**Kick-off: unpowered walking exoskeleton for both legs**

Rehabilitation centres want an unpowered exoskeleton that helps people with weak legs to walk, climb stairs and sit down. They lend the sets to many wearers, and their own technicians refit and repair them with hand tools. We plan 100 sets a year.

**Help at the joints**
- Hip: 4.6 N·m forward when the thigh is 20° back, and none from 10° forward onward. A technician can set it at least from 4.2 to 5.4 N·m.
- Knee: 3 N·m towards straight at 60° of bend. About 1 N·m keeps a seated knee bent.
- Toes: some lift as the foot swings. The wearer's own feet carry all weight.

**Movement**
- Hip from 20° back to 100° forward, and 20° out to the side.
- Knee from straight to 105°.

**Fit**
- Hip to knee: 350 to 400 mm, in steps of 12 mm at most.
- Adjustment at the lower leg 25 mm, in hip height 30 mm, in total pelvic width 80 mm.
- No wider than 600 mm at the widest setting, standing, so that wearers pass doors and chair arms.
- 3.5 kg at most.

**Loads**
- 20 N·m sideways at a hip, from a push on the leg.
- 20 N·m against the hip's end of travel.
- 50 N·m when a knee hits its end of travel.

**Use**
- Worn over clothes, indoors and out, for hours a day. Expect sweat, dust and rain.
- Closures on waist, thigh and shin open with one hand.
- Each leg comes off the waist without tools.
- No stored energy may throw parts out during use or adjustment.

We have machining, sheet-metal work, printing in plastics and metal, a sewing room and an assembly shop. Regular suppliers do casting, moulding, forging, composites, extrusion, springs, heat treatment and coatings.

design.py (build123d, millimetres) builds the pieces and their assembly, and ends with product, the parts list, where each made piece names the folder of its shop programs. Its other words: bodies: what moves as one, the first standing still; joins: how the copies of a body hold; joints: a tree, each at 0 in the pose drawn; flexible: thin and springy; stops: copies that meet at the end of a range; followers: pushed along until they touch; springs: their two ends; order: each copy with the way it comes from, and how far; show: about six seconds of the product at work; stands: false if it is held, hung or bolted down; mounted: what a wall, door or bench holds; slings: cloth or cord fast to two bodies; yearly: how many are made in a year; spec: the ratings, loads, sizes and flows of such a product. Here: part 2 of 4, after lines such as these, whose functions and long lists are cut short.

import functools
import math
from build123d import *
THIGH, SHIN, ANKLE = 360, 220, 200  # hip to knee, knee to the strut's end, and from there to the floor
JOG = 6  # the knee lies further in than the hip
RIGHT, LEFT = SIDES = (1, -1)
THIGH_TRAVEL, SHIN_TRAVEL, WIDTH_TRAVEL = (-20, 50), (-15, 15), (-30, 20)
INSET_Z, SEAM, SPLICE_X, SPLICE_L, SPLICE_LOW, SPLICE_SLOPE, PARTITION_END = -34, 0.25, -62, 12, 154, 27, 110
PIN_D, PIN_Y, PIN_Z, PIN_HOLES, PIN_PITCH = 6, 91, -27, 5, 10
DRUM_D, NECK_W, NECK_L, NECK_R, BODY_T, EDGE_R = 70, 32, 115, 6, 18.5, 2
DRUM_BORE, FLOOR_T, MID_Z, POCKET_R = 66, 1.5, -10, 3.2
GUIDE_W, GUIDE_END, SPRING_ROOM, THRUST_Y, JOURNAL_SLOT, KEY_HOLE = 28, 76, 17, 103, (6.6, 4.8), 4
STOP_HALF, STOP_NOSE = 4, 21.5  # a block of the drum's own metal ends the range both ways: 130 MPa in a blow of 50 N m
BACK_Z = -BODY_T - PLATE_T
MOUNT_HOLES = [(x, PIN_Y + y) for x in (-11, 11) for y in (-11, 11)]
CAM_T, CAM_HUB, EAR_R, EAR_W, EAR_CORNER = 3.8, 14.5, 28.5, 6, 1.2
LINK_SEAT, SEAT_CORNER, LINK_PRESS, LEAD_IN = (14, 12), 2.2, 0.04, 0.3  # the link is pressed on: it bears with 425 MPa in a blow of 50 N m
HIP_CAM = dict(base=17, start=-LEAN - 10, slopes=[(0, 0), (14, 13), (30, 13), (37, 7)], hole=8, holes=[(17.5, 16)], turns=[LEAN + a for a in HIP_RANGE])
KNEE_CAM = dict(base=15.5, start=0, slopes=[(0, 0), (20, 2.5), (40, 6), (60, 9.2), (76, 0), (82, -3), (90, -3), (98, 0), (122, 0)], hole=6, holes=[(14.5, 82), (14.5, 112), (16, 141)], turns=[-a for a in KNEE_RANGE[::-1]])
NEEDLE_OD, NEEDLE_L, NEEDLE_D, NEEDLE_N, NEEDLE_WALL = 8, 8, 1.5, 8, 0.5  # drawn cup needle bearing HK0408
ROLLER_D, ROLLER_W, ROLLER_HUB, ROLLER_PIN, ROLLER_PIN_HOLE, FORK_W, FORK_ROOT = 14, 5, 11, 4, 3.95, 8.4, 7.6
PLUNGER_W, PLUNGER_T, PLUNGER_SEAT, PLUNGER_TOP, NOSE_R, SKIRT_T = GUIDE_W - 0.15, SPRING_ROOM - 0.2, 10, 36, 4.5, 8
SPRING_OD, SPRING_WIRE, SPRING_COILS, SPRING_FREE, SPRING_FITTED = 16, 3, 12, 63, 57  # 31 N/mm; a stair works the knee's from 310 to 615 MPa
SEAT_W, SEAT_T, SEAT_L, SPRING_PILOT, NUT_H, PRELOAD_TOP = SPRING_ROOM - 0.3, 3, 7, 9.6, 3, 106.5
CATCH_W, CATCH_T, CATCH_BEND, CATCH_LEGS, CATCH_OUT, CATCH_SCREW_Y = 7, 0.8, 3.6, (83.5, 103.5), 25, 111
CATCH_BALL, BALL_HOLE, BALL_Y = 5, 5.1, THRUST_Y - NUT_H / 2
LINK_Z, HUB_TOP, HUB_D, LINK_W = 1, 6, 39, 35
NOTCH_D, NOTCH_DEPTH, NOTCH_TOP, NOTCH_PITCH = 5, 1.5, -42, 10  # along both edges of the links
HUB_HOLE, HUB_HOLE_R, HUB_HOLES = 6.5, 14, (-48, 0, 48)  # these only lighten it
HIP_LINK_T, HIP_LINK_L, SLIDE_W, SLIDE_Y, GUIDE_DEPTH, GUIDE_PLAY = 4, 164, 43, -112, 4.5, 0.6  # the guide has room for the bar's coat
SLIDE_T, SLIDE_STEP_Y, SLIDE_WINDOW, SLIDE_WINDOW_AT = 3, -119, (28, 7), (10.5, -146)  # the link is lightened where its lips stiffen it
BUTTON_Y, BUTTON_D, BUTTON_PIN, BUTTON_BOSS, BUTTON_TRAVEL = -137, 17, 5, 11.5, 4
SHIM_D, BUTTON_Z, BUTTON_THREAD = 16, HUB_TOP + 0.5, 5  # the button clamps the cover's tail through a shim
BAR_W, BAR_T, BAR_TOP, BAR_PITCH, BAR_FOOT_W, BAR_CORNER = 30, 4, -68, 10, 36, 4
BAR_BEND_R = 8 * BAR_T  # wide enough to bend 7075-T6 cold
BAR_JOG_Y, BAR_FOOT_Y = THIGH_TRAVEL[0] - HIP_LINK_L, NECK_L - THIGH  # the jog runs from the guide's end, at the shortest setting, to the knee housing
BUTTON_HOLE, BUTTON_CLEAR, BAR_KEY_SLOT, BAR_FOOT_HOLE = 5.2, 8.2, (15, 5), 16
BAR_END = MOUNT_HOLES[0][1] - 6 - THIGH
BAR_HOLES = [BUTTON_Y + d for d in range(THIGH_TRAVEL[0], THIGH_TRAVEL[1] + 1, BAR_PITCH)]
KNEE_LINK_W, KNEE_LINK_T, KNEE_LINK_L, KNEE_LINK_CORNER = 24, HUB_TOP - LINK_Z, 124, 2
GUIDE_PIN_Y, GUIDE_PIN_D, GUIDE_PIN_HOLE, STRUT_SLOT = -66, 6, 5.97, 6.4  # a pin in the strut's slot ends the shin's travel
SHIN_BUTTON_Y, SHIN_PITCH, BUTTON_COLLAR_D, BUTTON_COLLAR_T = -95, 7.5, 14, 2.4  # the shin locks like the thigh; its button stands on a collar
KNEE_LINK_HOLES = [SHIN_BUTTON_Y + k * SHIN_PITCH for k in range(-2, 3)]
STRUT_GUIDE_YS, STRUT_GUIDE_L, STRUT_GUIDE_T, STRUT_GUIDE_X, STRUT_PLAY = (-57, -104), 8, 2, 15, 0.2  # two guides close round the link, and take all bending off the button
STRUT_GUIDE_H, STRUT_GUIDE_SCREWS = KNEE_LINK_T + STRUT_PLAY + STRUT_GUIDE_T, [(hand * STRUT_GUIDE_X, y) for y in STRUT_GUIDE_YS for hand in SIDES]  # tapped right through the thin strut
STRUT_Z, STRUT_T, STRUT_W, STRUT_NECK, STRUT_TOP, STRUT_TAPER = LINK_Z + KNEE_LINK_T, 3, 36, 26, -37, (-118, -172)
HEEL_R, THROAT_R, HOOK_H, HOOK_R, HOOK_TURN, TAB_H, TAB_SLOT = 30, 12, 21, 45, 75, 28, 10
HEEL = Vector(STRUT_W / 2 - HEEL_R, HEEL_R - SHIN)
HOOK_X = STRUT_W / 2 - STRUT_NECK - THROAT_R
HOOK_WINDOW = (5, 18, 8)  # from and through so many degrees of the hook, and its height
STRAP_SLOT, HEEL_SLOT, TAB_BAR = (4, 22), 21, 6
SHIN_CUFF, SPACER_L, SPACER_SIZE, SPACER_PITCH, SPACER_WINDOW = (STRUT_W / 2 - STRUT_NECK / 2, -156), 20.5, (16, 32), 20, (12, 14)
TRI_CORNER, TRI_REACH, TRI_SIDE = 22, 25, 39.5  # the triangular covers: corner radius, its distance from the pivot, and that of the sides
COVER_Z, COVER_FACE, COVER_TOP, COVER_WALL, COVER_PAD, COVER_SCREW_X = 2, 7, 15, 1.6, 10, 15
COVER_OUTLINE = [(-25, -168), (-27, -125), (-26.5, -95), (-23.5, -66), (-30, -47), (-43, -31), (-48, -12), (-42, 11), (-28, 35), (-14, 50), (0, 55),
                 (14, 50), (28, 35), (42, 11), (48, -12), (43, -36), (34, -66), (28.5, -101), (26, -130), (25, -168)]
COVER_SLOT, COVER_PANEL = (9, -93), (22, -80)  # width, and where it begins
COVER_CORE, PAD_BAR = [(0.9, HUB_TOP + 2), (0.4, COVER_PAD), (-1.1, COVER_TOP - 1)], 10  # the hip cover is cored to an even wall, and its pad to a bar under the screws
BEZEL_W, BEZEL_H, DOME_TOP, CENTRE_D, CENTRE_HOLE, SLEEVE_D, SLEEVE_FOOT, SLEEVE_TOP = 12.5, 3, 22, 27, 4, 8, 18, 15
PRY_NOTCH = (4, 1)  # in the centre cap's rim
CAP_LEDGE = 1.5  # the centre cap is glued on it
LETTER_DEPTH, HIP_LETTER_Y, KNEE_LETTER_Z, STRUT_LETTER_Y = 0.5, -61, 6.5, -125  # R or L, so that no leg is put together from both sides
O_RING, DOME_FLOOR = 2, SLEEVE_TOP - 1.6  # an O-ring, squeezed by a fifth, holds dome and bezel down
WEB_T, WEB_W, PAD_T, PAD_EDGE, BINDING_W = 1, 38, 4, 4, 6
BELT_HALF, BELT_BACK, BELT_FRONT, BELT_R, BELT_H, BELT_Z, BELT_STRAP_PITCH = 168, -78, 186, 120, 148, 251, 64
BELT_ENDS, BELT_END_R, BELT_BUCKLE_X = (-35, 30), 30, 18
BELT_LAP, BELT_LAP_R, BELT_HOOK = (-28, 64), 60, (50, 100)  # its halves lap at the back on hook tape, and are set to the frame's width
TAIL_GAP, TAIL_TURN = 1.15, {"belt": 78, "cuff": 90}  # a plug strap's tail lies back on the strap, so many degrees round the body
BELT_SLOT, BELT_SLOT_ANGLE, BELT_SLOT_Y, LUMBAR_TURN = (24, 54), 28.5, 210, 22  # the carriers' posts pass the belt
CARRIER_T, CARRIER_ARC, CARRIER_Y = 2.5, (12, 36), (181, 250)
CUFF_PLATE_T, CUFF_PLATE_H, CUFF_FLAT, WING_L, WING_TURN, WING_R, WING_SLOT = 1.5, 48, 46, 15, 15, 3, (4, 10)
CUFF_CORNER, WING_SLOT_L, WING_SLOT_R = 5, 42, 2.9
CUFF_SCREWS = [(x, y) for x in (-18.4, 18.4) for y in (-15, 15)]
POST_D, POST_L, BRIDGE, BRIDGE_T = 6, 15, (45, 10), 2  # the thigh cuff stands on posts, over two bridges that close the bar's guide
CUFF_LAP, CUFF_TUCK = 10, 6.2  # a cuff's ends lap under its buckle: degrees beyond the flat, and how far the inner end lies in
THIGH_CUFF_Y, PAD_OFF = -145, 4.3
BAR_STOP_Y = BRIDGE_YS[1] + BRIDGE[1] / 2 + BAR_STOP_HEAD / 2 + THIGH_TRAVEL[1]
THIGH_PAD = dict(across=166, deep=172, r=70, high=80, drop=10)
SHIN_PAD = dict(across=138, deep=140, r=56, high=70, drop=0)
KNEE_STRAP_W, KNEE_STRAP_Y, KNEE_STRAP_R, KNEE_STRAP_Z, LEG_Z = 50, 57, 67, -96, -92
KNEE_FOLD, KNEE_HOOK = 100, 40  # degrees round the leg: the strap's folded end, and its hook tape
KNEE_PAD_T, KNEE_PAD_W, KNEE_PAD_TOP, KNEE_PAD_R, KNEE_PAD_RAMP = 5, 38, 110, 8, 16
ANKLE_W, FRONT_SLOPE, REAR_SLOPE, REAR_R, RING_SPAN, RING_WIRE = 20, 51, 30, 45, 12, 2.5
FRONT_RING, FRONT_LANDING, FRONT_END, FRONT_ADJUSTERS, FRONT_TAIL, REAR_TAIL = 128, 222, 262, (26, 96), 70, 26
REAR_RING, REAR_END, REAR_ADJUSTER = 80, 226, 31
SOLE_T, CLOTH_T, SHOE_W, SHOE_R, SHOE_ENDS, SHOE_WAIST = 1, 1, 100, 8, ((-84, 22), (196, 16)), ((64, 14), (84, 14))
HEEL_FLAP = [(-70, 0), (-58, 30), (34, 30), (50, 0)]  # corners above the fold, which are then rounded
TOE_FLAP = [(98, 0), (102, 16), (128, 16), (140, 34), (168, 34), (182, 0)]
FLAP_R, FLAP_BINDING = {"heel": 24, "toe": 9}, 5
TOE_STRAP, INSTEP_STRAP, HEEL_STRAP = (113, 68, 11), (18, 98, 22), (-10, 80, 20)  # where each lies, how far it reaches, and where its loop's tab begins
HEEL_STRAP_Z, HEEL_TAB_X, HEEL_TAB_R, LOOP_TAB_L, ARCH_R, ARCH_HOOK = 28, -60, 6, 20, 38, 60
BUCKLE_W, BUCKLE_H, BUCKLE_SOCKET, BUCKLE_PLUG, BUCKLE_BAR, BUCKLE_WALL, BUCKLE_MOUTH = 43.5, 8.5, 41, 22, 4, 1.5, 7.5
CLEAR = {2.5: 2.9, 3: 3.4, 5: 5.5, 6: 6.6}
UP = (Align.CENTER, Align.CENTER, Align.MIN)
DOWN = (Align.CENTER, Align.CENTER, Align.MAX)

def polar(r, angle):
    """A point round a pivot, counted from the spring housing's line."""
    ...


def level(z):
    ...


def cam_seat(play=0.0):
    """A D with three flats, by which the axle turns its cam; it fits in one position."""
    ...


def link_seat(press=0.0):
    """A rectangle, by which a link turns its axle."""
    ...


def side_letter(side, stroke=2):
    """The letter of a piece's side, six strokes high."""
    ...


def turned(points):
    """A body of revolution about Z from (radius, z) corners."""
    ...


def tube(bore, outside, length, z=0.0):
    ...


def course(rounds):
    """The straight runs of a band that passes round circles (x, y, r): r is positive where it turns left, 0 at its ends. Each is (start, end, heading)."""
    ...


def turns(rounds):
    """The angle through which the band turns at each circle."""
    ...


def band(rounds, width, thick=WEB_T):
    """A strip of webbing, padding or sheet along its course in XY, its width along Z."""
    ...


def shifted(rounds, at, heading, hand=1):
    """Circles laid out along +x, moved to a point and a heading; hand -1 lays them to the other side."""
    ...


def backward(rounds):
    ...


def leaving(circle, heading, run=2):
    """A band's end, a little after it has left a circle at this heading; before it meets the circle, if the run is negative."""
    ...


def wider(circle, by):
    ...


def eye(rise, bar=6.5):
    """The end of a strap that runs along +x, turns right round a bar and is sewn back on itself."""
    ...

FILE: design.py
def lift(cam, angle):
    """The roller's lift, and its slope, where it stands at this angle on the cam."""
    past, high, slope = angle - cam["start"], 0, 0
    for (a, slope_a), (b, slope_b) in zip(cam["slopes"], cam["slopes"][1:]):
        if past > a:
            run = min(past, b) - a
            slope = slope_a + (slope_b - slope_a) * run / (b - a)
            high += math.radians(run) * (slope_a + slope) / 2
    return high, slope


def cam_outline(cam):
    """The track, and an ear on either side of the stop block's way."""
    def track(angle):
        high, slope = lift(cam, angle)
        reach = cam["base"] + ROLLER_D / 2 + high
        return polar(reach, angle) - polar(ROLLER_D / 2, angle - math.degrees(math.atan2(slope, reach)))

    def beside(angle, off, r):
        return polar(r, angle + math.degrees(math.asin(off / r)))

    last, first = (180 - turn for turn in cam["turns"])
    tips = [beside(first, -STOP_HALF, EAR_R), beside(last, STOP_HALF, EAR_R), beside(last, STOP_HALF + EAR_W, EAR_R)]
    roots = [beside(first, -STOP_HALF, CAM_HUB), beside(last, STOP_HALF, CAM_HUB), beside(last, STOP_HALF + EAR_W, cam["base"])]
    with BuildSketch() as outline:
        with BuildLine():
            for (a, _), (b, _) in zip(cam["slopes"], cam["slopes"][1:]):
                Spline(*[track(cam["start"] + a + (b - a) * k / 8) for k in range(9)])
            Polyline(track(cam["start"] + b), beside(first, -STOP_HALF - EAR_W, EAR_R), tips[0], roots[0])
            ThreePointArc(roots[0], polar(CAM_HUB, (first + last) / 2), roots[1])
            Polyline(roots[1], tips[1], tips[2], roots[2])
            ThreePointArc(roots[2], polar(cam["base"], cam["start"] - 5), track(cam["start"]))
        make_face()
        for corners, radius in ((roots, POCKET_R), (tips, EAR_CORNER)):
            fillet(outline.vertices().filter_by(lambda v: min((Vector(v) - p).length for p in corners) < 0.01), radius)
    return outline.sketch


def cam_plate(cam):
    """Its track is milled before it is hardened, and only its faces are ground."""
    with BuildPart() as plate:
        with BuildSketch():
            add(cam_outline(cam))
            add(cam_seat(), mode=Mode.SUBTRACT)
        extrude(amount=CAM_T / 2, both=True)
        chamfer([edge for face in plate.faces().filter_by(Axis.Z) for edge in face.inner_wires()[0].edges()], LEAD_IN)
        with Locations(*[polar(*hole) for hole in cam["holes"]]):
            Cylinder(cam["hole"] / 2, 2 * CAM_T, mode=Mode.SUBTRACT)
    return plate.part


def make_hip_cam():
    """Lifts from 10 degrees forward: 4.6 N m at 20 degrees back."""
    return cam_plate(HIP_CAM)


def make_knee_cam():
    """Rises to 3 N m at 60 degrees, for a stair. Past its crest at 76 it is a detent: 1 N m keeps a seated or folded knee bent."""
    return cam_plate(KNEE_CAM)


def make_cam_roller():
    """Runs on a needle bearing. Needles, track and the plunger's flanks get lithium grease before the joint is closed."""
    r, hub, half, end = ROLLER_D / 2, ROLLER_HUB / 2, ROLLER_W / 2, NEEDLE_L / 2
    side = [(r, half - LEAD_IN), (r - LEAD_IN, half), (hub, half), (hub, end), (NEEDLE_OD / 2, end)]
    return turned([*side, *[(x, -z) for x, z in side[::-1]]])


def plunger_side():
    """The plunger seen along the roller's pin: its flanks reach down to the pin, where the side load acts."""
    half = PLUNGER_W / 2
    with BuildSketch() as side:
        with BuildLine():
            Polyline((half, 0), (half, PLUNGER_TOP), (-half, PLUNGER_TOP), (-half, 0))
            ThreePointArc((-half, 0), (0, -NOSE_R), (half, 0))
        make_face()
    return side.sketch


def plunger_skirts():
    """Seen along the spring: the two skirts that run in the guide."""
    with BuildSketch() as skirts:
        Rectangle(PLUNGER_W, SKIRT_T)
        Circle(SPRING_ROOM / 2, mode=Mode.SUBTRACT)
    return skirts.sketch


def make_plunger():
    seat = Plane((0, PLUNGER_SEAT, 0), x_dir=(1, 0, 0), z_dir=(0, 1, 0))
    with BuildPart() as plunger:
        extrude(plunger_side(), amount=PLUNGER_T / 2, both=True)
        split(bisect_by=seat, keep=Keep.BOTTOM)
        extrude(seat * plunger_skirts(), amount=PLUNGER_TOP - PLUNGER_SEAT)
        Box(2 * GUIDE_W, 2 * FORK_ROOT, FORK_W, mode=Mode.SUBTRACT)
        Cylinder(ROLLER_PIN_HOLE / 2, SPRING_ROOM, mode=Mode.SUBTRACT)
    return plunger.part


def make_spring():
    return turned([(SPRING_OD / 2 - SPRING_WIRE, 0), (SPRING_OD / 2, 0), (SPRING_OD / 2, SPRING_FITTED), (SPRING_OD / 2 - SPRING_WIRE, SPRING_FITTED)])


def seat_square():
    with BuildSketch() as square:
        RectangleRounded(SEAT_W, SEAT_W, 2)
    return square.sketch


def make_spring_seat():
    """A square nut that the preload screw drives between two stops: 3.8 to 6 N m at the hip. With the plate off it runs further back, and the spring goes in with 60 N at most."""
    with BuildPart() as seat:
        extrude(seat_square(), amount=SEAT_T)
        Cylinder(SPRING_PILOT / 2, SEAT_L, align=DOWN)
        chamfer(seat.edges().group_by(Axis.Z)[0], 0.5)
        Cylinder(3, 3 * SEAT_L, mode=Mode.SUBTRACT)  # M6
    return seat.part


CATCH_R, CATCH_TIP = (CATCH_LEGS[1] - CATCH_LEGS[0]) / 2 - 0.5, BALL_Y + 1.3
CATCH = [(NECK_L - 1, CATCH_T / 2, 0), (CATCH_LEGS[1] + CATCH_BEND, CATCH_T / 2 + CATCH_BEND, -CATCH_BEND), (CATCH_LEGS[1] - CATCH_R, CATCH_OUT - CATCH_R, CATCH_R),
         (CATCH_LEGS[0] + CATCH_R, CATCH_OUT - CATCH_R, CATCH_R), (CATCH_LEGS[0] + CATCH_BEND, CATCH_T / 2 + CATCH_BEND, CATCH_BEND), (CATCH_TIP, CATCH_T / 2, 0)]


def make_preload_catch():
    """A leaf spring whose tail presses a ball on the flats of the preload screw's collar with 12 N, so that it clicks over them. The thread's friction under the spring's load holds the setting."""
    with BuildPart() as catch:
        add(band(CATCH, CATCH_W, CATCH_T))
        with Locations(Plane((CATCH_SCREW_Y, 0, 0), z_dir=(0, 1, 0))):
            Cylinder(CLEAR[2.5] / 2, 2, mode=Mode.SUBTRACT)
    return catch.part


# ======== Links

def notches(width, count):
    return [(hand * (width / 2 + NOTCH_D / 2 - NOTCH_DEPTH), NOTCH_TOP - k * NOTCH_PITCH) for hand in SIDES for k in range(count)]


HIP_NOTCHES, KNEE_NOTCHES = notches(LINK_W, 6), notches(KNEE_LINK_W, 7)


def link_cuts(notch_places):
    """The axle's seat, the hub's lightening holes and the notches."""
    with BuildSketch() as cuts:
        add(link_seat())
        with Locations(*[polar(HUB_HOLE_R, a) for a in HUB_HOLES]):
            Circle(HUB_HOLE / 2)
        with Locations(*notch_places):
            Circle(NOTCH_D / 2)
    return cuts.sketch


def hip_link_outline():
    with BuildSketch() as outline:
        Circle(HUB_D / 2)
        half = [(LINK_W / 2, 0), (LINK_W / 2, SLIDE_Y + 16), (SLIDE_W / 2, SLIDE_Y + 2), (SLIDE_W / 2, -HIP_LINK_L)]
        Polygon(*[(-x, y) for x, y in half], *half[::-1], align=None)
        fillet(outline.vertices().filter_by(lambda v: -HIP_LINK_L + 1 < v.Y < -1), 6)
    return outline.sketch


def hip_link_lips():
    """The thigh bar's guide, and its stop at the shortest setting."""
    with BuildSketch() as lips:
        with Locations((0, SLIDE_Y)):
            Rectangle(SLIDE_W, HIP_LINK_L + SLIDE_Y, align=(Align.CENTER, Align.MAX))
            Rectangle(BAR_W + GUIDE_PLAY, 2 * HIP_LINK_L, mode=Mode.SUBTRACT)
        with Locations((0, BAR_TOP - THIGH_TRAVEL[0])):
            RectangleRounded(16, 6, 1.5, align=(Align.CENTER, Align.MIN))
    return lips.sketch


def hip_link_windows():
    with BuildSketch() as windows:
        with Locations(SLIDE_WINDOW_AT):
            SlotOverall(*SLIDE_WINDOW, rotation=90)
        mirror(about=Plane.YZ)
    return windows.sketch


def make_hip_link():
    with BuildPart() as link:
        extrude(level(LINK_Z) * hip_link_outline(), amount=HIP_LINK_T)
        with Locations((0, SLIDE_STEP_Y, LINK_Z + SLIDE_T)):
            Box(2 * SLIDE_W, HIP_LINK_L, HIP_LINK_T, align=(Align.CENTER, Align.MAX, Align.MIN), mode=Mode.SUBTRACT)
        extrude(level(LINK_Z) * hip_link_lips(), amount=-GUIDE_DEPTH)
        with Locations((0, 0, LINK_Z)):
            Cylinder(HUB_D / 2 - 0.5, HUB_TOP - LINK_Z, align=UP)
            with Locations((0, BUTTON_Y)):
                Cylinder(BUTTON_BOSS / 2, HUB_TOP - LINK_Z, align=UP)
        extrude(link_cuts(HIP_NOTCHES), amount=HUB_TOP, mode=Mode.SUBTRACT)
        extrude(hip_link_windows(), amount=HUB_TOP, both=True, mode=Mode.SUBTRACT)
        with Locations((0, BUTTON_Y)):  # M8 x 1
            Cylinder(4, 3 * HUB_TOP, mode=Mode.SUBTRACT)
        with Locations((-COVER_SCREW_X, 0), (COVER_SCREW_X, 0), *[(x, THIGH_CUFF_Y + y) for x, y in CUFF_SCREWS]):  # M3
            Cylinder(1.5, 3 * HUB_TOP, mode=Mode.SUBTRACT)
    return link.part


def knee_link_outline():
    with BuildSketch() as outline:
        Circle(HUB_D / 2)
        Rectangle(KNEE_LINK_W, KNEE_LINK_L, align=(Align.CENTER, Align.MAX))
        fillet(outline.vertices().filter_by(lambda v: -HUB_D < v.Y < -1), 6)
        fillet(outline.vertices().group_by(Axis.Y)[0], KNEE_LINK_CORNER)
    return outline.sketch


def make_knee_link():
    with BuildPart() as link:
        extrude(level(LINK_Z) * knee_link_outline(), amount=KNEE_LINK_T)
        extrude(link_cuts(KNEE_NOTCHES), amount=HUB_TOP, mode=Mode.SUBTRACT)
        with Locations((0, GUIDE_PIN_Y)):  # reamed undersize, for a dowel of 6 m6
            Cylinder(GUIDE_PIN_HOLE / 2, 3 * HUB_TOP, mode=Mode.SUBTRACT)
        with Locations(*[(0, y) for y in KNEE_LINK_HOLES]):
            Cylinder(BUTTON_HOLE / 2, 3 * HUB_TOP, mode=Mode.SUBTRACT)
        with Locations((-COVER_SCREW_X, 0), (COVER_SCREW_X, 0)):  # M3
            Cylinder(1.5, 3 * HUB_TOP, mode=Mode.SUBTRACT)
    return link.part


BAR_Z, BAR_FOOT_Z, BAR_R = LINK_Z - GUIDE_DEPTH / 2, BACK_Z - JOG - BAR_T / 2, BAR_BEND_R + BAR_T / 2
BAR = [(BAR_TOP, BAR_Z, 0), (BAR_JOG_Y, BAR_Z - BAR_R, BAR_R), (BAR_FOOT_Y, BAR_FOOT_Z + BAR_R, -BAR_R), (BAR_END, BAR_FOOT_Z, 0)]
BAR_SLOPE, BAR_KEY_Z = turns(BAR)[0], MID_Z - JOG
BAR_KEY_Y = (BAR_JOG_Y + BAR_FOOT_Y) / 2 + (BAR_KEY_Z - (BAR_Z + BAR_FOOT_Z) / 2) / math.tan(math.radians(BAR_SLOPE))


def bar_key_slot():
    """The key reaches the knee's preload screw through this."""
    with BuildSketch(Pos(0, BAR_KEY_Y, BAR_KEY_Z) * Rot(BAR_SLOPE, 0, 0)) as slot:
        SlotOverall(*BAR_KEY_SLOT, rotation=90)
    return slot.sketch


def make_thigh_bar():
    flare = course(BAR)[1]
    with BuildPart() as bar:
        add(Plane.YZ * band(BAR, BAR_FOOT_W, BAR_T))
        with BuildSketch(Plane(Plane.YZ.from_local_coords(flare[0]), x_dir=(1, 0, 0), z_dir=Plane.YZ.from_local_coords(polar(-1, flare[2])))):
            run = (flare[1] - flare[0]).length
            for hand in SIDES:  # it widens along the jog
                Polygon((hand * BAR_W / 2, 0), (hand * BAR_FOOT_W / 2, -run), (hand * BAR_FOOT_W, 0), align=None)
                with Locations((hand * (BAR_W / 2 + 5), 0)):
                    Rectangle(10, 2 * THIGH, align=(Align.CENTER, Align.MIN))
        extrude(amount=THIGH, both=True, mode=Mode.SUBTRACT)
        ends = bar.edges().filter_by(Axis.Z).group_by(Axis.Y)
        fillet(ends[0] + ends[-1], BAR_CORNER)
        with Locations(*[(0, y) for y in BAR_HOLES]):
            Hole(BUTTON_HOLE / 2, 3 * BAR_T)
        with Locations((0, BAR_STOP_Y)):  # M2.5
            Hole(1.25, 3 * BAR_T)
        extrude(bar_key_slot(), amount=BAR_T, both=True, mode=Mode.SUBTRACT)
        with Locations(*[(x, y - THIGH, BAR_FOOT_Z) for x, y in MOUNT_HOLES]):
            Cylinder(CLEAR[3] / 2, BAR_T, mode=Mode.SUBTRACT)
        with Locations((0, PIN_Y - THIGH, BAR_FOOT_Z)):  # only lightens it
            Cylinder(BAR_FOOT_HOLE / 2, BAR_T, mode=Mode.SUBTRACT)
    return bar.part


def make_guide_bridge():
    with BuildPart() as bridge:
        with BuildSketch():
            RectangleRounded(*BRIDGE, 4)
            with Locations(*[(x, 0) for x, _ in CUFF_SCREWS[::2]]):
                Circle(CLEAR[3] / 2, mode=Mode.SUBTRACT)
        extrude(amount=BRIDGE_T)
    return bridge.part


def strut_face():
    """The flat part of the shin strut, up to where the hook begins."""
    half, neck, top = STRUT_W / 2, STRUT_W / 2 - STRUT_NECK, HOOK_H - SHIN
    with BuildSketch() as face:
        with BuildLine():
            FilletPolyline((-half, STRUT_TAPER[0]), (-half, STRUT_TOP), (half, STRUT_TOP), (half, HEEL.Y), radius=10)
            TangentArc((half, HEEL.Y), (HEEL.X, -SHIN), tangent=(0, -1))
            Polyline((HEEL.X, -SHIN), (HOOK_X, -SHIN), (HOOK_X, top))
            TangentArc((HOOK_X, top), (neck, top + THROAT_R), tangent=(1, 0))
            Line((neck, top + THROAT_R), (neck, STRUT_TAPER[1]))
            waist = ((neck - half) / 2, sum(STRUT_TAPER) / 2)
            TangentArc((neck, STRUT_TAPER[1]), waist, tangent=(0, 1))
            TangentArc((-half, STRUT_TAPER[0]), waist, tangent=(0, -1))
        make_face()
        with Locations((0, GUIDE_PIN_Y + sum(SHIN_TRAVEL) / 2)):
            SlotCenterToCenter(SHIN_TRAVEL[1] - SHIN_TRAVEL[0], STRUT_SLOT, rotation=90, mode=Mode.SUBTRACT)
        with Locations(Pos(HEEL) * Rot(0, 0, -FRONT_SLOPE) * Pos(HEEL_SLOT, 0)):
            RectangleRounded(*STRAP_SLOT, 1.2, mode=Mode.SUBTRACT)
    return face.sketch


def strut_tab():
    """The hook's flat tip, with the rear strap's slot; x runs on from the hook, y up from the strut's end."""
    slope = math.radians(REAR_SLOPE)
    end = TAB_SLOT + (STRAP_SLOT[0] / 2 + TAB_BAR) / math.cos(slope)
    with BuildSketch() as tab:
        Polygon((0, 0), (end - TAB_H / 2 * math.tan(slope), 0), (end + TAB_H / 2 * math.tan(slope), TAB_H), (TAB_SLOT, TAB_H), (0, HOOK_H), align=None)
        fillet(tab.vertices().filter_by(lambda v: v.X > 1), 2)
        with Locations((TAB_SLOT, TAB_H / 2)):
            RectangleRounded(*STRAP_SLOT, 1.2, rotation=-REAR_SLOPE, mode=Mode.SUBTRACT)
    return tab.sketch


STRUT_SCREWS = [*STRUT_GUIDE_SCREWS, *[(SHIN_CUFF[0], SHIN_CUFF[1] + k * SPACER_PITCH / 2) for k in (1, -1)]]
HOOK_AXIS = Axis((HOOK_X, 0, STRUT_Z - HOOK_R), (0, -1, 0))
TAB = Location(Plane((HOOK_X, -SHIN, STRUT_Z + STRUT_T / 2), x_dir=(-1, 0, 0), z_dir=(0, 0, -1)))
TAB = Pos(HOOK_AXIS.position) * Rot(0, -HOOK_TURN, 0) * Pos(-HOOK_AXIS.position) * TAB


@functools.cache
def shin_strut_of(side):
    root = Plane((HOOK_X, HOOK_H / 2 - SHIN, STRUT_Z + STRUT_T / 2), x_dir=(0, 1, 0), z_dir=(1, 0, 0))
    with BuildPart() as strut:
        extrude(level(STRUT_Z) * strut_face(), amount=STRUT_T, dir=(0, 0, 1))
        with BuildSketch(root):
            Rectangle(HOOK_H, STRUT_T)
        revolve(axis=HOOK_AXIS, revolution_arc=HOOK_TURN)
        with BuildSketch(mode=Mode.PRIVATE) as window:
            Rectangle(HOOK_WINDOW[2], 2 * STRUT_T)
        revolve((root * window.face()).rotate(HOOK_AXIS, HOOK_WINDOW[0]), axis=HOOK_AXIS, revolution_arc=HOOK_WINDOW[1], mode=Mode.SUBTRACT)
        extrude(TAB * strut_tab(), amount=STRUT_T / 2, both=True)
        with Locations(level(STRUT_Z)):
            with Locations(*STRUT_SCREWS):  # M3
                Cylinder(1.5, 3 * STRUT_T, mode=Mode.SUBTRACT)
            with Locations((0, SHIN_BUTTON_Y)):  # M8 x 1
                Cylinder(4, 3 * STRUT_T, mode=Mode.SUBTRACT)
        extrude(Pos(0, STRUT_LETTER_Y, STRUT_Z + STRUT_T) * side_letter(side), amount=LETTER_DEPTH, both=True, mode=Mode.SUBTRACT)
    return strut.part


def make_right_shin_strut():
    return shin_strut_of(RIGHT)


def make_left_shin_strut():
    return mirror(shin_strut_of(LEFT), Plane.YZ)


def strut_guide_outline():
    with BuildSketch() as outline:
        RectangleRounded(STRUT_W, STRUT_GUIDE_L, 1.5)
    return outline.sketch


def make_strut_guide():
    """Screwed behind the shin strut, it closes round the knee link."""
    with BuildPart() as guide:
        extrude(strut_guide_outline(), amount=-STRUT_GUIDE_H)
        Box(KNEE_LINK_W + STRUT_PLAY, 2 * STRUT_GUIDE_L, KNEE_LINK_T + STRUT_PLAY, align=DOWN, mode=Mode.SUBTRACT)
        with GridLocations(2 * STRUT_GUIDE_X, 0, 2, 1):
            Hole(CLEAR[3] / 2)
    return guide.part


def make_button_collar():
    """Lifts the shin's button, so that its thread ends within the strut."""
    return tube(BUTTON_CLEAR, BUTTON_COLLAR_D, BUTTON_COLLAR_T)


def make_cuff_spacer():
    with BuildPart() as spacer:
        with BuildSketch():
            RectangleRounded(*SPACER_SIZE, 5)
            with GridLocations(0, SPACER_PITCH, 1, 2):
                Circle(CLEAR[3] / 2, mode=Mode.SUBTRACT)
        extrude(amount=SPACER_L)
        with BuildSketch(Plane.YZ):
            with Locations((0, SPACER_L / 2)):
                RectangleRounded(*SPACER_WINDOW, 2)
        extrude(amount=SPACER_SIZE[0], both=True, mode=Mode.SUBTRACT)
    return spacer.part


# ======== Covers

def triangle(grow=0.0, apex=1):
    """The outline of the joint covers, with its apex up or down."""
    inner = TRI_SIDE - TRI_CORNER
    far = (TRI_REACH ** 2 - inner ** 2) / (2 * inner - TRI_REACH)  # from the pivot to the centre of a side
    with BuildSketch() as outline:
        with BuildLine():
            for angle in (0, 120, 240):
                corner, centre = polar(apex * TRI_REACH, angle), polar(apex * far, angle + 240)
                leaves = corner + (corner - centre).normalized() * (TRI_CORNER + grow)
                comes = corner + (corner - centre.rotate(Axis.Z, -120)).normalized() * (TRI_CORNER + grow)
                ThreePointArc(comes, polar(apex * (TRI_REACH + TRI_CORNER + grow), angle), leaves)
                ThreePointArc(leaves, polar(apex * (TRI_SIDE + grow), angle + 60), comes.rotate(Axis.Z, 120))
        make_face()
    return outline.face()


def tiers(rows, apex=1):
    """A smooth body through triangles, each as (how much larger than the bezel, z)."""
    return Solid.make_loft([(level(z) * triangle(grow, apex)).outer_wire() for grow, z in rows])


def cover_pad():
    """Where a cover is screwed to its link's hub."""
    with BuildPart() as pad:
        with Locations((0, 0, HUB_TOP)):
            Cylinder(HUB_D / 2, COVER_PAD - HUB_TOP, align=UP)
    return pad.part


def cover_holes():
    with BuildSketch() as holes:
        Circle(SLEEVE_FOOT / 2 + 0.3)
        with Locations((-COVER_SCREW_X, 0), (COVER_SCREW_X, 0)):
            Circle(CLEAR[3] / 2)
    return holes.sketch


def hip_cover_outline(inward=0.0):
    edge = Edge.make_spline([Vector(p) for p in COVER_OUTLINE])
    points = [edge @ t + (edge % t).rotate(Axis.Z, -90) * inward for t in (k / 40 for k in range(41))]
    points[0].Y = points[-1].Y = COVER_OUTLINE[0][1] + inward
    with BuildSketch() as outline:
        with BuildLine():
            Spline(*points)
            Line(points[-1], points[0])
        make_face()
        fillet(outline.vertices(), 6 - inward)
    return outline.sketch


@functools.cache
def hip_cover_of(side):
    with BuildPart() as cover:
        extrude(level(COVER_Z) * hip_cover_outline(), amount=COVER_FACE - COVER_Z, dir=(0, 0, 1))
        fillet(cover.faces().sort_by(Axis.Z)[-1].edges(), 2.5)
        add(tiers([(2.8, COVER_FACE - 2), (2, COVER_PAD), (0, COVER_TOP)]))
        extrude(hip_cover_outline(COVER_WALL + 0.2), amount=COVER_FACE - COVER_WALL - 0.1, dir=(0, 0, 1), mode=Mode.SUBTRACT)
        extrude(triangle(COVER_CORE[0][0]), amount=HUB_TOP + 0.4, dir=(0, 0, 1), mode=Mode.SUBTRACT)
        add(cover_pad())
        extrude(level(HUB_TOP + 2) * triangle(-COVER_WALL), amount=COVER_TOP, dir=(0, 0, 1), mode=Mode.SUBTRACT)
        add(tiers(COVER_CORE), mode=Mode.SUBTRACT)
        with BuildSketch(level(HUB_TOP)):
            SlotOverall(HUB_D, PAD_BAR)
        extrude(amount=COVER_PAD - HUB_TOP)
        extrude(cover_holes(), amount=COVER_TOP, mode=Mode.SUBTRACT)
        with Locations((0, BUTTON_Y, LINK_Z + SLIDE_T)):  # the tail rests on the link
            Box(BAR_W, BAR_W, HUB_TOP - LINK_Z - SLIDE_T, align=UP)
        with Locations((0, BUTTON_Y, HUB_TOP)):
            Cylinder(SHIM_D / 2 + 0.3, COVER_FACE, align=UP, mode=Mode.SUBTRACT)
        with BuildSketch(level(COVER_FACE - 0.5)):
            with Locations((0, COVER_PANEL[1] - HIP_LINK_L / 2)):
                SlotOverall(HIP_LINK_L, COVER_PANEL[0], rotation=90)
        extrude(amount=1, mode=Mode.SUBTRACT)
        with BuildSketch(level(LINK_Z + SLIDE_T)):
            with Locations((0, COVER_SLOT[1])):
                Rectangle(COVER_SLOT[0], HIP_LINK_L, align=(Align.CENTER, Align.MAX))
            with Locations((0, BUTTON_Y)):
                Circle(BUTTON_BOSS / 2 + 0.3)
        extrude(amount=COVER_FACE, mode=Mode.SUBTRACT)
        extrude(Pos(0, HIP_LETTER_Y, COVER_FACE) * side_letter(side), amount=LETTER_DEPTH, both=True, mode=Mode.SUBTRACT)
    return cover.part


def make_right_hip_cover():
    return hip_cover_of(RIGHT)


def make_left_hip_cover():
    return mirror(hip_cover_of(LEFT), Plane.YZ)


def knee_cover_of(side):
    floor = STRUT_Z + STRUT_T + 0.6
    with BuildPart() as cover:
        add(tiers([(1, COVER_Z), (0.8, COVER_PAD), (0, COVER_TOP)], apex=-1))
        extrude(triangle(0.9 - COVER_WALL, -1), amount=floor, dir=(0, 0, 1), mode=Mode.SUBTRACT)
        extrude(level(floor + 1.4) * triangle(-COVER_WALL, -1), amount=COVER_TOP, dir=(0, 0, 1), mode=Mode.SUBTRACT)
        Box(STRUT_W + 1, SHIN, floor, align=(Align.CENTER, Align.MAX, Align.MIN), mode=Mode.SUBTRACT)
        add(cover_pad())
        with Locations((0, 0, COVER_PAD)):  # the floor steps down to the pad
            Cylinder(HUB_D / 2 + 0.5, COVER_WALL, align=DOWN)
            Cylinder(HUB_D / 2 - 1, COVER_WALL, align=UP, mode=Mode.SUBTRACT)
        extrude(cover_holes(), amount=COVER_TOP, mode=Mode.SUBTRACT)
        # The letter is on the upper wall, and is read from above
        extrude(Pos(0, TRI_SIDE + 1, KNEE_LETTER_Z) * Rot(-90, 0, 0) * side_letter(side, 1), amount=LETTER_DEPTH, both=True, mode=Mode.SUBTRACT)
    return cover.part


def make_right_knee_cover():
    return knee_cover_of(RIGHT)


def make_left_knee_cover():
    return mirror(knee_cover_of(LEFT), Plane.YZ)


def make_bezel():
    top = COVER_TOP + BEZEL_H
    with BuildPart() as bezel:
        add(tiers([(0, COVER_TOP), (-1, top - 1.2), (-4, top - 0.3), (1.5 - BEZEL_W, top)]))
        with BuildSketch(level(COVER_TOP)):  # spigot
            add(triangle(-COVER_WALL - SEAM))
            add(triangle(-2 * COVER_WALL - SEAM), mode=Mode.SUBTRACT)
        extrude(amount=2, dir=(0, 0, -1))
        extrude(triangle(-2 * COVER_WALL - SEAM), amount=top - 2.3, dir=(0, 0, 1), mode=Mode.SUBTRACT)
        extrude(triangle(-BEZEL_W - 2), amount=top, dir=(0, 0, 1), mode=Mode.SUBTRACT)
        extrude(level(top - 1.5) * triangle(SEAM - BEZEL_W), amount=BEZEL_H, dir=(0, 0, 1), mode=Mode.SUBTRACT)
    return bezel.part


def make_dome():
    seat = COVER_TOP + BEZEL_H - 1.5
    with BuildPart() as dome:
        add(tiers([(-BEZEL_W, seat), (-BEZEL_W - 0.5, seat + 2), (-BEZEL_W - 3, DOME_TOP - 1.7), (-BEZEL_W - 6, DOME_TOP - 0.7), (-BEZEL_W - 9, DOME_TOP - 0.2)]))
        add(tiers([(-BEZEL_W - 2.5, seat - 1), (-BEZEL_W - 4, seat + 1.8), (-BEZEL_W - 8, DOME_TOP - 2.2)]), mode=Mode.SUBTRACT)
        add(turned([(0, DOME_FLOOR - COVER_WALL), (9, DOME_FLOOR - COVER_WALL), (CENTRE_D / 2 + 1.5, DOME_TOP - 4), (CENTRE_D / 2 + 1.5, DOME_TOP - 1), (0, DOME_TOP - 1)]))
        add(turned([(0, 0), (SLEEVE_D / 2 + 0.3, 0), (SLEEVE_D / 2 + 0.3, DOME_FLOOR), (8, DOME_FLOOR), (CENTRE_D / 2 - CAP_LEDGE, DOME_TOP - 4.5), (CENTRE_D / 2 - CAP_LEDGE, DOME_TOP - 2.5),
                    (CENTRE_D / 2 + 0.2, DOME_TOP - 2.5), (CENTRE_D / 2 + 0.2, DOME_TOP), (0, DOME_TOP)]), mode=Mode.SUBTRACT)
    return dome.part


def make_centre_cap():
    with BuildPart() as cap:
        with BuildSketch(Plane.XZ):
            with BuildLine():
                Polyline((CENTRE_HOLE / 2, 3), (CENTRE_HOLE / 2, 0), (CENTRE_D / 2, 0), (CENTRE_D / 2, 2.2))
                RadiusArc((CENTRE_D / 2, 2.2), (CENTRE_HOLE / 2, 3), -110)
            make_face()
        revolve(axis=Axis.Z)
        with Locations((0, CENTRE_D / 2)):
            Box(PRY_NOTCH[0], 2 * PRY_NOTCH[1], CENTRE_D, mode=Mode.SUBTRACT)
    return cap.part


def hub_sleeve_profile():
    return [(CLEAR[5] / 2, 0), (SLEEVE_FOOT / 2, 0), (SLEEVE_FOOT / 2, 2.5), (SLEEVE_D / 2, 2.5), (SLEEVE_D / 2, SLEEVE_TOP - HUB_TOP), (CLEAR[5] / 2, SLEEVE_TOP - HUB_TOP)]


def make_hub_sleeve():
    """The axle screw clamps the link through it, and not through the dome."""
    return turned(hub_sleeve_profile())


# ======== Belt and cuffs

BUCKLE_EYE, BUCKLE_LIFT = eye(BUCKLE_H - 1.2), 0.65
TAUT = 0.9  # an eye is drawn up this far, until it bears on its bar
SOCKET_EYE, PLUG_EYE = BUCKLE_BAR - BUCKLE_SOCKET - TAUT, BUCKLE_PLUG - 3 * BUCKLE_BAR + TAUT
# The plug's ladder lock: over its middle bar, and back under the outer one
LADDER = [*eye(BUCKLE_H - 0.9)[:2], (2 * TAUT - BUCKLE_BAR, 2.4 - BUCKLE_H, -1.5), (2 * TAUT - BUCKLE_BAR - 3.05, -1.5 - TAIL_GAP, 1.5)]
RING_EYE, RING_LIFT, RING_GAP = eye(RING_WIRE + 2.1, 3), RING_WIRE / 2 + 1.05, RING_SPAN - 0.6
BELT_X, BELT_REAR_Y, BELT_INNER_Y = BELT_HALF - BELT_R, BELT_BACK + BELT_R, BELT_FRONT - BELT_R
BELT_OUTER_Y = BELT_INNER_Y + 2 * WEB_T + 0.2  # the left end laps over the right one
BELT_FACE = BELT_OUTER_Y + BELT_R


def belt_course(r):
    """The right half, from the inner end in front to the inner end at the back."""
    return [(BELT_ENDS[0], BELT_INNER_Y + r, 0), (BELT_X, BELT_INNER_Y, -r), (BELT_X, BELT_REAR_Y, -r), (BELT_LAP[0], BELT_REAR_Y - r, 0)]


def wing_course(r, short=0):
    """The left half, which laps over the right one at both ends."""
    step = BELT_R - BELT_LAP_R
    return [(BELT_LAP[1], BELT_REAR_Y - r - 2 * WEB_T, 0), (-BELT_X, BELT_REAR_Y - step - 2 * WEB_T, step - r), (-BELT_X, BELT_REAR_Y, -r), (-BELT_X, BELT_OUTER_Y, -r),
            (BELT_ENDS[1] - short, BELT_OUTER_Y + r, 0)]


def on_corner(side, r, angle, beyond=0.0):
    """A point on a rear corner of the belt, so many degrees back from its side, or on the tangent there."""
    at = Vector(r, -beyond).rotate(Axis.Z, -angle)
    return side * (BELT_X + at.X), BELT_REAR_Y + at.Y


LUMBAR_R, HIP_PAD_R = BELT_R - WEB_T - PAD_T / 2, BELT_R - WEB_T - CARRIER_T - PAD_T / 2
LUMBAR_PAD = [(*on_corner(LEFT, LUMBAR_R, 90 - LUMBAR_TURN, -2), 0), (-BELT_X, BELT_REAR_Y, LUMBAR_R), (BELT_X, BELT_REAR_Y, LUMBAR_R), (*on_corner(RIGHT, LUMBAR_R, 90 - LUMBAR_TURN, -2), 0)]
HIP_PAD = [(*on_corner(RIGHT, HIP_PAD_R, sum(CARRIER_ARC), 4), 0), (BELT_X, BELT_REAR_Y, HIP_PAD_R), (*on_corner(RIGHT, HIP_PAD_R, CARRIER_ARC[0], -4), 0)]


def belt_strap(side):
    """From the belt's side, round its front corner, to the buckle. The plug's strap has a tail of 180 mm."""
    corner = (side * BELT_X, BELT_INNER_Y if side == RIGHT else BELT_OUTER_Y, side * (BELT_R + WEB_T / 2))
    run, y = [leaving(corner, 90 + side * 12, -3), corner], BELT_FACE + BUCKLE_LIFT
    if side == LEFT:
        return [*run, *shifted(BUCKLE_EYE, (BELT_BUCKLE_X + SOCKET_EYE, y), 0, -1)]
    back = backward([wider(corner, TAIL_GAP)])[0]
    return [*run, *shifted(LADDER, (BELT_BUCKLE_X + PLUG_EYE, y), 180), back, leaving(back, -TAIL_TURN["belt"])]


WING = Vector(CUFF_FLAT / 2, CUFF_PLATE_T + WING_R) - polar(WING_R + CUFF_PLATE_T / 2, WING_TURN)
WING_TIP, WING_EYE = (WING + Vector(x, y).rotate(Axis.Z, WING_TURN) for x, y in ((WING_L, 0), (WING_SLOT[1] + TAUT, CUFF_PLATE_T / 2 + 1.1)))
CUFF_PLATE = [(-WING_TIP.X, WING_TIP.Y, 0), *[(side * CUFF_FLAT / 2, CUFF_PLATE_T + WING_R, WING_R + CUFF_PLATE_T / 2) for side in (-1, 1)], (WING_TIP.X, WING_TIP.Y, 0)]
CUFF_HOLES = [*CUFF_SCREWS, (0, -SPACER_PITCH / 2), (0, SPACER_PITCH / 2)]


def make_cuff_plate():
    with BuildPart() as plate:
        add(band(CUFF_PLATE, CUFF_PLATE_H, CUFF_PLATE_T))
        fillet(plate.edges().filter_by(lambda e: abs(e.length - CUFF_PLATE_T) < 0.01), CUFF_CORNER)
        for side in SIDES:
            way = Vector(side, 0).rotate(Axis.Z, side * WING_TURN)
            with BuildSketch(Plane(Vector(side * WING.X, WING.Y) + way * (sum(WING_SLOT) / 2), x_dir=way, z_dir=polar(1, side * WING_TURN))):
                RectangleRounded(WING_SLOT[1] - WING_SLOT[0], WING_SLOT_L, WING_SLOT_R)
            extrude(amount=CUFF_PLATE_T, both=True, mode=Mode.SUBTRACT)
        with Locations(Plane.XZ):
            with Locations(*CUFF_HOLES):  # the outer four serve at the thigh, the middle two at the shin
                Hole(CLEAR[3] / 2, 2 * CUFF_PLATE_T)
    return plate.part


def pad_corners(pad, r):
    """The four bends of a cuff, from the front one at its plate round the leg."""
    x, near, far = pad["deep"] / 2 - pad["r"], PAD_OFF + pad["r"], PAD_OFF + pad["across"] - pad["r"]
    return [(x, near, r), (x, far, r), (-x, far, r), (-x, near, r)]


def pad_course(pad, off):
    """A cuff opens under its buckle, where its ends lap."""
    corners = pad_corners(pad, pad["r"] + off)
    (_, near, _), (x, far, r) = corners[:2]
    return [(x + r - CUFF_TUCK, near, 0), (x - CUFF_TUCK, far, r), *corners[2:], *corners[:2], leaving(corners[1], 90 + CUFF_LAP)]


def cuff_buckle(pad):
    return Vector(pad["deep"] / 2 + 0.1, PAD_OFF + pad["across"] / 2 + (BUCKLE_SOCKET - BUCKLE_PLUG) / 2)


def cuff_straps(pad):
    """The short strap from the plate to the buckle's socket, and the long one from its tail, through the plug and round the leg."""
    corners, x, y = pad_corners(pad, pad["r"] + WEB_T / 2), pad["deep"] / 2 + BUCKLE_LIFT, cuff_buckle(pad).Y
    plate_eye, over = eye(CUFF_PLATE_T + 2.2), wider(corners[1], TAIL_GAP)
    tail = [*shifted(LADDER, (x, y + PLUG_EYE), 270, -1), over, leaving(over, 90 + TAIL_TURN["cuff"], pad["deep"] - 2 * pad["r"])]
    return ([*backward(shifted(plate_eye, WING_EYE, 180 + WING_TURN, -1)), corners[0], *shifted(BUCKLE_EYE, (x, y + SOCKET_EYE), 90)],
            [*backward(tail), *corners[1:], *shifted(plate_eye, (-WING_EYE.X, WING_EYE.Y), -WING_TURN)])


KNEE_STRAP_CORNERS = [(0, -KNEE_STRAP_Z, KNEE_STRAP_R), *[(side * (NECK_W / 2 - EDGE_R), EDGE_R, EDGE_R + WEB_T / 2) for side in (-1, 1)]]
KNEE_RUN = course([KNEE_STRAP_CORNERS[2], KNEE_STRAP_CORNERS[0]])[0]
KNEE_RING = Pos((KNEE_RUN[0] + KNEE_RUN[1]) / 2) * Rot(0, 0, KNEE_RUN[2])
KNEE_OVER, KNEE_UNDER, KNEE_END = wider(KNEE_STRAP_CORNERS[0], 2 * WEB_T), wider(KNEE_STRAP_CORNERS[0], WEB_T), KNEE_RUN[2] + KNEE_FOLD
KNEE_STRAP = [*backward([*shifted(RING_EYE[:2], (KNEE_RING * Pos(RING_GAP / 2, 0)).position, KNEE_RUN[2] + 180, -1), KNEE_OVER, leaving(KNEE_OVER, KNEE_END)]), *KNEE_STRAP_CORNERS,
              *shifted(RING_EYE, (KNEE_RING * Pos(-RING_GAP / 2, 0)).position, KNEE_RUN[2])]
KNEE_STRAP_HOOK = [leaving(KNEE_UNDER, KNEE_END - KNEE_HOOK, -2), KNEE_UNDER, leaving(KNEE_UNDER, KNEE_END)]
KNEE_PAD_Z, BAR_END_Y = BACK_Z - KNEE_PAD_T / 2, BAR_END + THIGH
KNEE_PAD = [(-DRUM_D / 2, KNEE_PAD_Z, 0), (BAR_END_Y - KNEE_PAD_RAMP, KNEE_PAD_Z - KNEE_PAD_R, -KNEE_PAD_R), (BAR_END_Y, KNEE_PAD_Z - BAR_T + KNEE_PAD_R, KNEE_PAD_R), (KNEE_PAD_TOP, KNEE_PAD_Z - BAR_T, 0)]


def knee_pad_outline(longer=0.0):
    with BuildSketch() as outline:
        Circle(DRUM_D / 2)
        Rectangle(KNEE_PAD_W, KNEE_PAD_TOP + longer, align=(Align.CENTER, Align.MIN))
        fillet(outline.vertices().filter_by(lambda v: v.Y > 1), KNEE_PAD_R)
    return outline.sketch


def make_knee_pad():
    """Stuck on the closing plate and the thigh bar's foot; it covers the axle and the screws' heads."""
    with BuildPart() as pad:
        add(Plane.YZ * band(KNEE_PAD, DRUM_D + 2, KNEE_PAD_T))
        extrude(knee_pad_outline(), amount=-2 * BODY_T, mode=Mode.INTERSECT)
    return pad.part


# ======== Toe-lift straps and shoe harness

def hook_loop(bar, rim, tail, loose, frame):
    """The upper end of an ankle strap: its loose tail, the layer that passes the adjuster, and the turn round the hook's bar."""
    over = STRUT_T / 2 + 1.1
    return [*shifted([(tail + loose, loose * 0.6, 0), (tail, 11.2, -10), (tail - 22, 5.2, -4)], *frame), (rim, over - 4, 4), (bar + TAUT, over - 1.5, 1.5), (bar + TAUT, 1.5 - over, 1.5)]


FLAP_INSIDE = SHOE_W / 2 - CLOTH_T - WEB_T / 2
STRAP_UNDER, STRAP_LANDS = -STRUT_T / 2 - 1.1, LEG_Z + FLAP_INSIDE - STRUT_Z - STRUT_T / 2
FRONT_BENDS = [(HEEL_R + 1, STRAP_UNDER - 4, -4), (FRONT_LANDING, STRAP_LANDS + 4, 4)]
FRONT_RUN = course(FRONT_BENDS)[0][::2]
FRONT_STRAP = [*hook_loop(HEEL_SLOT + STRAP_SLOT[0] / 2, HEEL_R + 1, FRONT_ADJUSTERS[0] + 10, FRONT_TAIL, FRONT_RUN), FRONT_BENDS[0],
               *shifted([*shifted(RING_EYE[:3], (FRONT_RING, 0), 0, -1), (FRONT_RING - 13, 5.2, -4), (FRONT_ADJUSTERS[1] - 14, 7.2, -6), (FRONT_ADJUSTERS[1] - 30, 8, 0)], *FRONT_RUN)]
FRONT_TETHER = [*backward(shifted(shifted(RING_EYE, (FRONT_RING + RING_GAP, 0), 180), *FRONT_RUN)), FRONT_BENDS[1], (FRONT_END, STRAP_LANDS, 0)]
FRONT = Location(Plane(HEEL + Vector(0, 0, STRUT_Z + STRUT_T / 2), x_dir=polar(1, -90 - FRONT_SLOPE), z_dir=polar(1, 180 - FRONT_SLOPE)))

REAR = TAB * Location(Plane((TAB_SLOT, TAB_H / 2, 0), x_dir=polar(1, -90 - REAR_SLOPE), z_dir=polar(1, -REAR_SLOPE)))
REAR_TURN = 180 - HOOK_TURN  # round the calf, until it heads forward
REAR_FREE = ((REAR * Pos(0, STRAP_UNDER - REAR_R)).position.Z - REAR_R - LEG_Z + FLAP_INSIDE) / math.sin(math.radians(HOOK_TURN)) / math.cos(math.radians(REAR_SLOPE))
REAR_START, CALF = REAR * Pos(REAR_FREE, STRAP_UNDER), (REAR * Pos(REAR_FREE, STRAP_UNDER - REAR_R)).position
REAR_TOP = [*hook_loop(STRAP_SLOT[0] / 2, STRAP_SLOT[0] / 2 + TAB_BAR + 0.5, REAR_ADJUSTER + 10, REAR_TAIL, ((0, STRAP_UNDER), 0)), (REAR_FREE + ANKLE_W / 2, STRAP_UNDER, 0)]
REAR_FOOT = [(-ANKLE_W / 2, 0, 0), *shifted(RING_EYE, (REAR_RING, 0), 0, -1)]
REAR_TETHER = [*backward(shifted(RING_EYE, (REAR_RING + RING_GAP, 0), 180)), (REAR_END, 0, 0)]


def round_calf(angle):
    """Where the rear strap is, after it has wound this far round the calf."""
    return Pos(CALF) * Pos(0, -math.radians(angle) * REAR_R * math.tan(math.radians(REAR_SLOPE)), 0) * Rot(0, -angle, 0) * Pos(-CALF) * REAR_START


@functools.cache
def make_right_rear_strap():
    upright = Rot(0, -REAR_SLOPE, 0) * Plane.YZ.location
    with BuildSketch() as section:
        Rectangle(WEB_T, ANKLE_W / math.cos(math.radians(REAR_SLOPE)))
    with BuildPart() as strap:
        loft([round_calf(REAR_TURN * k / 8) * upright * section.face() for k in range(9)])
        with BuildPart():  # from the hook to the calf
            add(REAR * band(REAR_TOP, ANKLE_W))
            with Locations(REAR_START * upright):
                Box(3 * WEB_T, 2 * ANKLE_W, ANKLE_W, align=UP, mode=Mode.SUBTRACT)
        with BuildPart():  # from the calf to the ring
            add(round_calf(REAR_TURN) * band(REAR_FOOT, ANKLE_W))
            split(bisect_by=Plane(round_calf(REAR_TURN) * upright), keep=Keep.TOP)
    return strap.part


def make_left_rear_strap():
    return mirror(make_right_rear_strap(), Plane.YZ)


FOLD_Y, FOLD_Z = SHOE_W / 2 - CLOTH_T - SHOE_R, SOLE_T + CLOTH_T + SHOE_R
FLAPS = {"heel": HEEL_FLAP, "toe": TOE_FLAP}


def shoe_outline(inward=0.0):
    heel, toe = ([(corners[0][0] - 4, FOLD_Y), (corners[-1][0] + 4, FOLD_Y)] for corners in FLAPS.values())
    half = [SHOE_ENDS[0], *heel, *SHOE_WAIST, *toe, SHOE_ENDS[1]]
    with BuildSketch() as outline:
        Polygon(*[(x, -y) for x, y in half], *half[::-1], align=None)
        fillet(outline.vertices(), 5)
        if inward:
            offset(amount=-inward)
    return outline.sketch


def flap(which, below=0.0):
    corners = FLAPS[which]
    with BuildSketch() as shape:
        Polygon(*([(corners[0][0], -below), (corners[-1][0], -below)] if below else []), *corners[::-1], align=None)
        fillet(shape.vertices().filter_by(lambda v: v.Y > 1), FLAP_R[which])
    return shape.sketch


def flap_binding(which):
    with BuildSketch() as inner:
        add(flap(which, 2 * FLAP_BINDING))
        offset(amount=-FLAP_BINDING)
    with BuildSketch() as binding:
        add(flap(which))
        add(inner.sketch, mode=Mode.SUBTRACT)
    return binding.sketch


def make_shoe_harness():
    with BuildPart() as harness:
        extrude(level(SOLE_T) * shoe_outline(), amount=CLOTH_T)
        for which, corners in FLAPS.items():
            with BuildSketch(Plane((corners[0][0], FOLD_Y, SOLE_T), x_dir=(1, 0, 0), z_dir=(0, -1, 0))):
                Rectangle(corners[-1][0] - corners[0][0], CLOTH_T, align=(Align.MIN, Align.MIN))
            revolve(axis=Axis((0, FOLD_Y, FOLD_Z), (1, 0, 0)), revolution_arc=90)
            extrude(Pos(0, SHOE_W / 2, FOLD_Z) * Rot(90, 0, 0) * flap(which), amount=CLOTH_T)
        mirror(about=Plane.XZ)
    return harness.part


def flat_piece(sketch, thick):
    with BuildPart() as piece:
        extrude(sketch, amount=thick / 2, both=True)
    return piece.part


def arch(_, height, tab):
    """A strap from the inner flap over the foot, through the loop on the outer flap, and 120 mm back over itself."""
    x, y = 2 * RING_LIFT - FLAP_INSIDE, tab + LOOP_TAB_L + RING_GAP
    r = height - y - 3
    bends = [(FLAP_INSIDE - ARCH_R, height - ARCH_R, ARCH_R), (x + r, height - r, r)]
    back = backward([wider(bend, 2 * WEB_T) for bend in bends])
    return [(FLAP_INSIDE, FOLD_Z + 1, 0), *bends, *shifted(RING_EYE[:2], (x, y), 270), *back, leaving(back[1], -ARCH_HOOK)]


ARCH_UNDER, HEEL_X = (0, 0, -ARCH_R - WEB_T), HEEL_STRAP[0] - HEEL_STRAP[1] + WEB_T
HEEL_TAB_Z = SOLE_T + CLOTH_T + WEB_T / 2
HEEL_TAB = [(HEEL_TAB_X, HEEL_TAB_Z, 0), (HEEL_X + HEEL_TAB_R, HEEL_TAB_Z + HEEL_TAB_R, -HEEL_TAB_R), (HEEL_X, HEEL_STRAP_Z + ANKLE_W / 2, 0)]


# Every strip of webbing or padding: its course, width and thickness
BANDS = {
    "Belt": (belt_course(BELT_R - WEB_T / 2), BELT_H, WEB_T),
    "Belt wing": (wing_course(BELT_R - WEB_T / 2), BELT_H, WEB_T),
    "Belt binding": (belt_course(BELT_R + WEB_T / 2), BINDING_W, WEB_T),
    "Belt wing binding": (wing_course(BELT_R + WEB_T / 2, BELT_END_R), BINDING_W, WEB_T),
    "Lumbar pad": (LUMBAR_PAD, BELT_H - 2 * BINDING_W, PAD_T),
    "Hip pad": (HIP_PAD, CARRIER_Y[1] - CARRIER_Y[0] + PAD_EDGE, PAD_T),
    "Belt plug strap": (belt_strap(RIGHT), WEB_W, WEB_T),
    "Belt socket strap": (belt_strap(LEFT), WEB_W, WEB_T),
    "Thigh cuff": (pad_course(THIGH_PAD, -WEB_T / 2), THIGH_PAD["high"], WEB_T),
    "Thigh pad": (pad_course(THIGH_PAD, -WEB_T - PAD_T / 2), THIGH_PAD["high"] - 2 * PAD_EDGE, PAD_T),
    "Thigh cuff binding": (pad_course(THIGH_PAD, WEB_T / 2), BINDING_W, WEB_T),
    "Thigh socket strap": (cuff_straps(THIGH_PAD)[0], WEB_W, WEB_T),
    "Thigh plug strap": (cuff_straps(THIGH_PAD)[1], WEB_W, WEB_T),
    "Shin cuff": (pad_course(SHIN_PAD, -WEB_T / 2), SHIN_PAD["high"], WEB_T),
    "Shin pad": (pad_course(SHIN_PAD, -WEB_T - PAD_T / 2), SHIN_PAD["high"] - 2 * PAD_EDGE, PAD_T),
    "Shin cuff binding": (pad_course(SHIN_PAD, WEB_T / 2), BINDING_W, WEB_T),
    "Shin socket strap": (cuff_straps(SHIN_PAD)[0], WEB_W, WEB_T),
    "Shin plug strap": (cuff_straps(SHIN_PAD)[1], WEB_W, WEB_T),
    "Lower thigh strap": (KNEE_STRAP, KNEE_STRAP_W, WEB_T),
    "Thigh hook tape": (KNEE_STRAP_HOOK, KNEE_STRAP_W, WEB_T),
    "Front strap": (FRONT_STRAP, ANKLE_W, WEB_T),
    "Front tether": (FRONT_TETHER, ANKLE_W, WEB_T),
    "Rear tether": (REAR_TETHER, ANKLE_W, WEB_T),
    "Toe strap": (arch(*TOE_STRAP), ANKLE_W, WEB_T),
    "Instep strap": (arch(*INSTEP_STRAP), ANKLE_W, WEB_T),
    "Heel strap": (arch(*HEEL_STRAP), ANKLE_W, WEB_T),
    "Harness hook tape": ([leaving(ARCH_UNDER, 0, -2), ARCH_UNDER, leaving(ARCH_UNDER, -ARCH_HOOK)], ANKLE_W, WEB_T),
    "Loop tab": ([(0, 0, 0), *shifted(RING_EYE, (LOOP_TAB_L, 0), 0)], ANKLE_W, WEB_T),
    "Heel tab": (HEEL_TAB, ANKLE_W, WEB_T),
}


def belt_slot(side):
    at = Vector(*on_corner(side, BELT_R, BELT_SLOT_ANGLE), BELT_SLOT_Y - BELT_Z)
    with BuildPart() as slot:
        with Locations(Plane(at, x_dir=(0, 0, 1), z_dir=Vector(side, 0).rotate(Axis.Z, -side * BELT_SLOT_ANGLE))):
            Box(*BELT_SLOT[::-1], 6 * WEB_T)
    return slot.part


def make_belt():
    with BuildPart() as belt:
        add(band(*BANDS["Belt"]))
        add(belt_slot(RIGHT), mode=Mode.SUBTRACT)
    return belt.part


def make_belt_wing():
    with BuildPart() as wing:
        add(band(*BANDS["Belt wing"]))
        fillet(wing.edges().filter_by(Axis.Y).filter_by(lambda e: abs(e.center().X - BELT_ENDS[1]) < 0.01), BELT_END_R)
        add(belt_slot(LEFT), mode=Mode.SUBTRACT)
    return wing.part


def make_belt_binding():
    return band(*BANDS["Belt binding"])


def make_belt_wing_binding():
    return band(*BANDS["Belt wing binding"])


def belt_hook_outline():
    with BuildSketch() as outline:
        RectangleRounded(*BELT_HOOK, 5)
    return outline.sketch


def make_belt_hook_tape():
    return flat_piece(belt_hook_outline(), WEB_T)


def make_lumbar_pad():
    return band(*BANDS["Lumbar pad"])


def make_hip_pad():
    return band(*BANDS["Hip pad"])


def make_belt_plug_strap():
    return band(*BANDS["Belt plug strap"])


def make_belt_socket_strap():
    return band(*BANDS["Belt socket strap"])


def make_thigh_pad():
    return band(*BANDS["Thigh pad"])


def make_thigh_cuff():
    return band(*BANDS["Thigh cuff"])


def make_thigh_cuff_binding():
    return band(*BANDS["Thigh cuff binding"])


def make_thigh_socket_strap():
    return band(*BANDS["Thigh socket strap"])


def make_thigh_plug_strap():
    return band(*BANDS["Thigh plug strap"])


def make_shin_pad():
    return band(*BANDS["Shin pad"])


def make_shin_cuff():
    return band(*BANDS["Shin cuff"])


def make_shin_cuff_binding():
    return band(*BANDS["Shin cuff binding"])


def make_shin_socket_strap():
    return band(*BANDS["Shin socket strap"])


def make_shin_plug_strap():
    return band(*BANDS["Shin plug strap"])


def make_lower_thigh_strap():
    return band(*BANDS["Lower thigh strap"])


def make_thigh_hook_tape():
    return band(*BANDS["Thigh hook tape"])


def make_front_strap():
    return band(*BANDS["Front strap"])


def make_front_tether():
    return band(*BANDS["Front tether"])


def make_rear_tether():
    return band(*BANDS["Rear tether"])


def make_toe_strap():
    return band(*BANDS["Toe strap"])


def make_instep_strap():
    return band(*BANDS["Instep strap"])
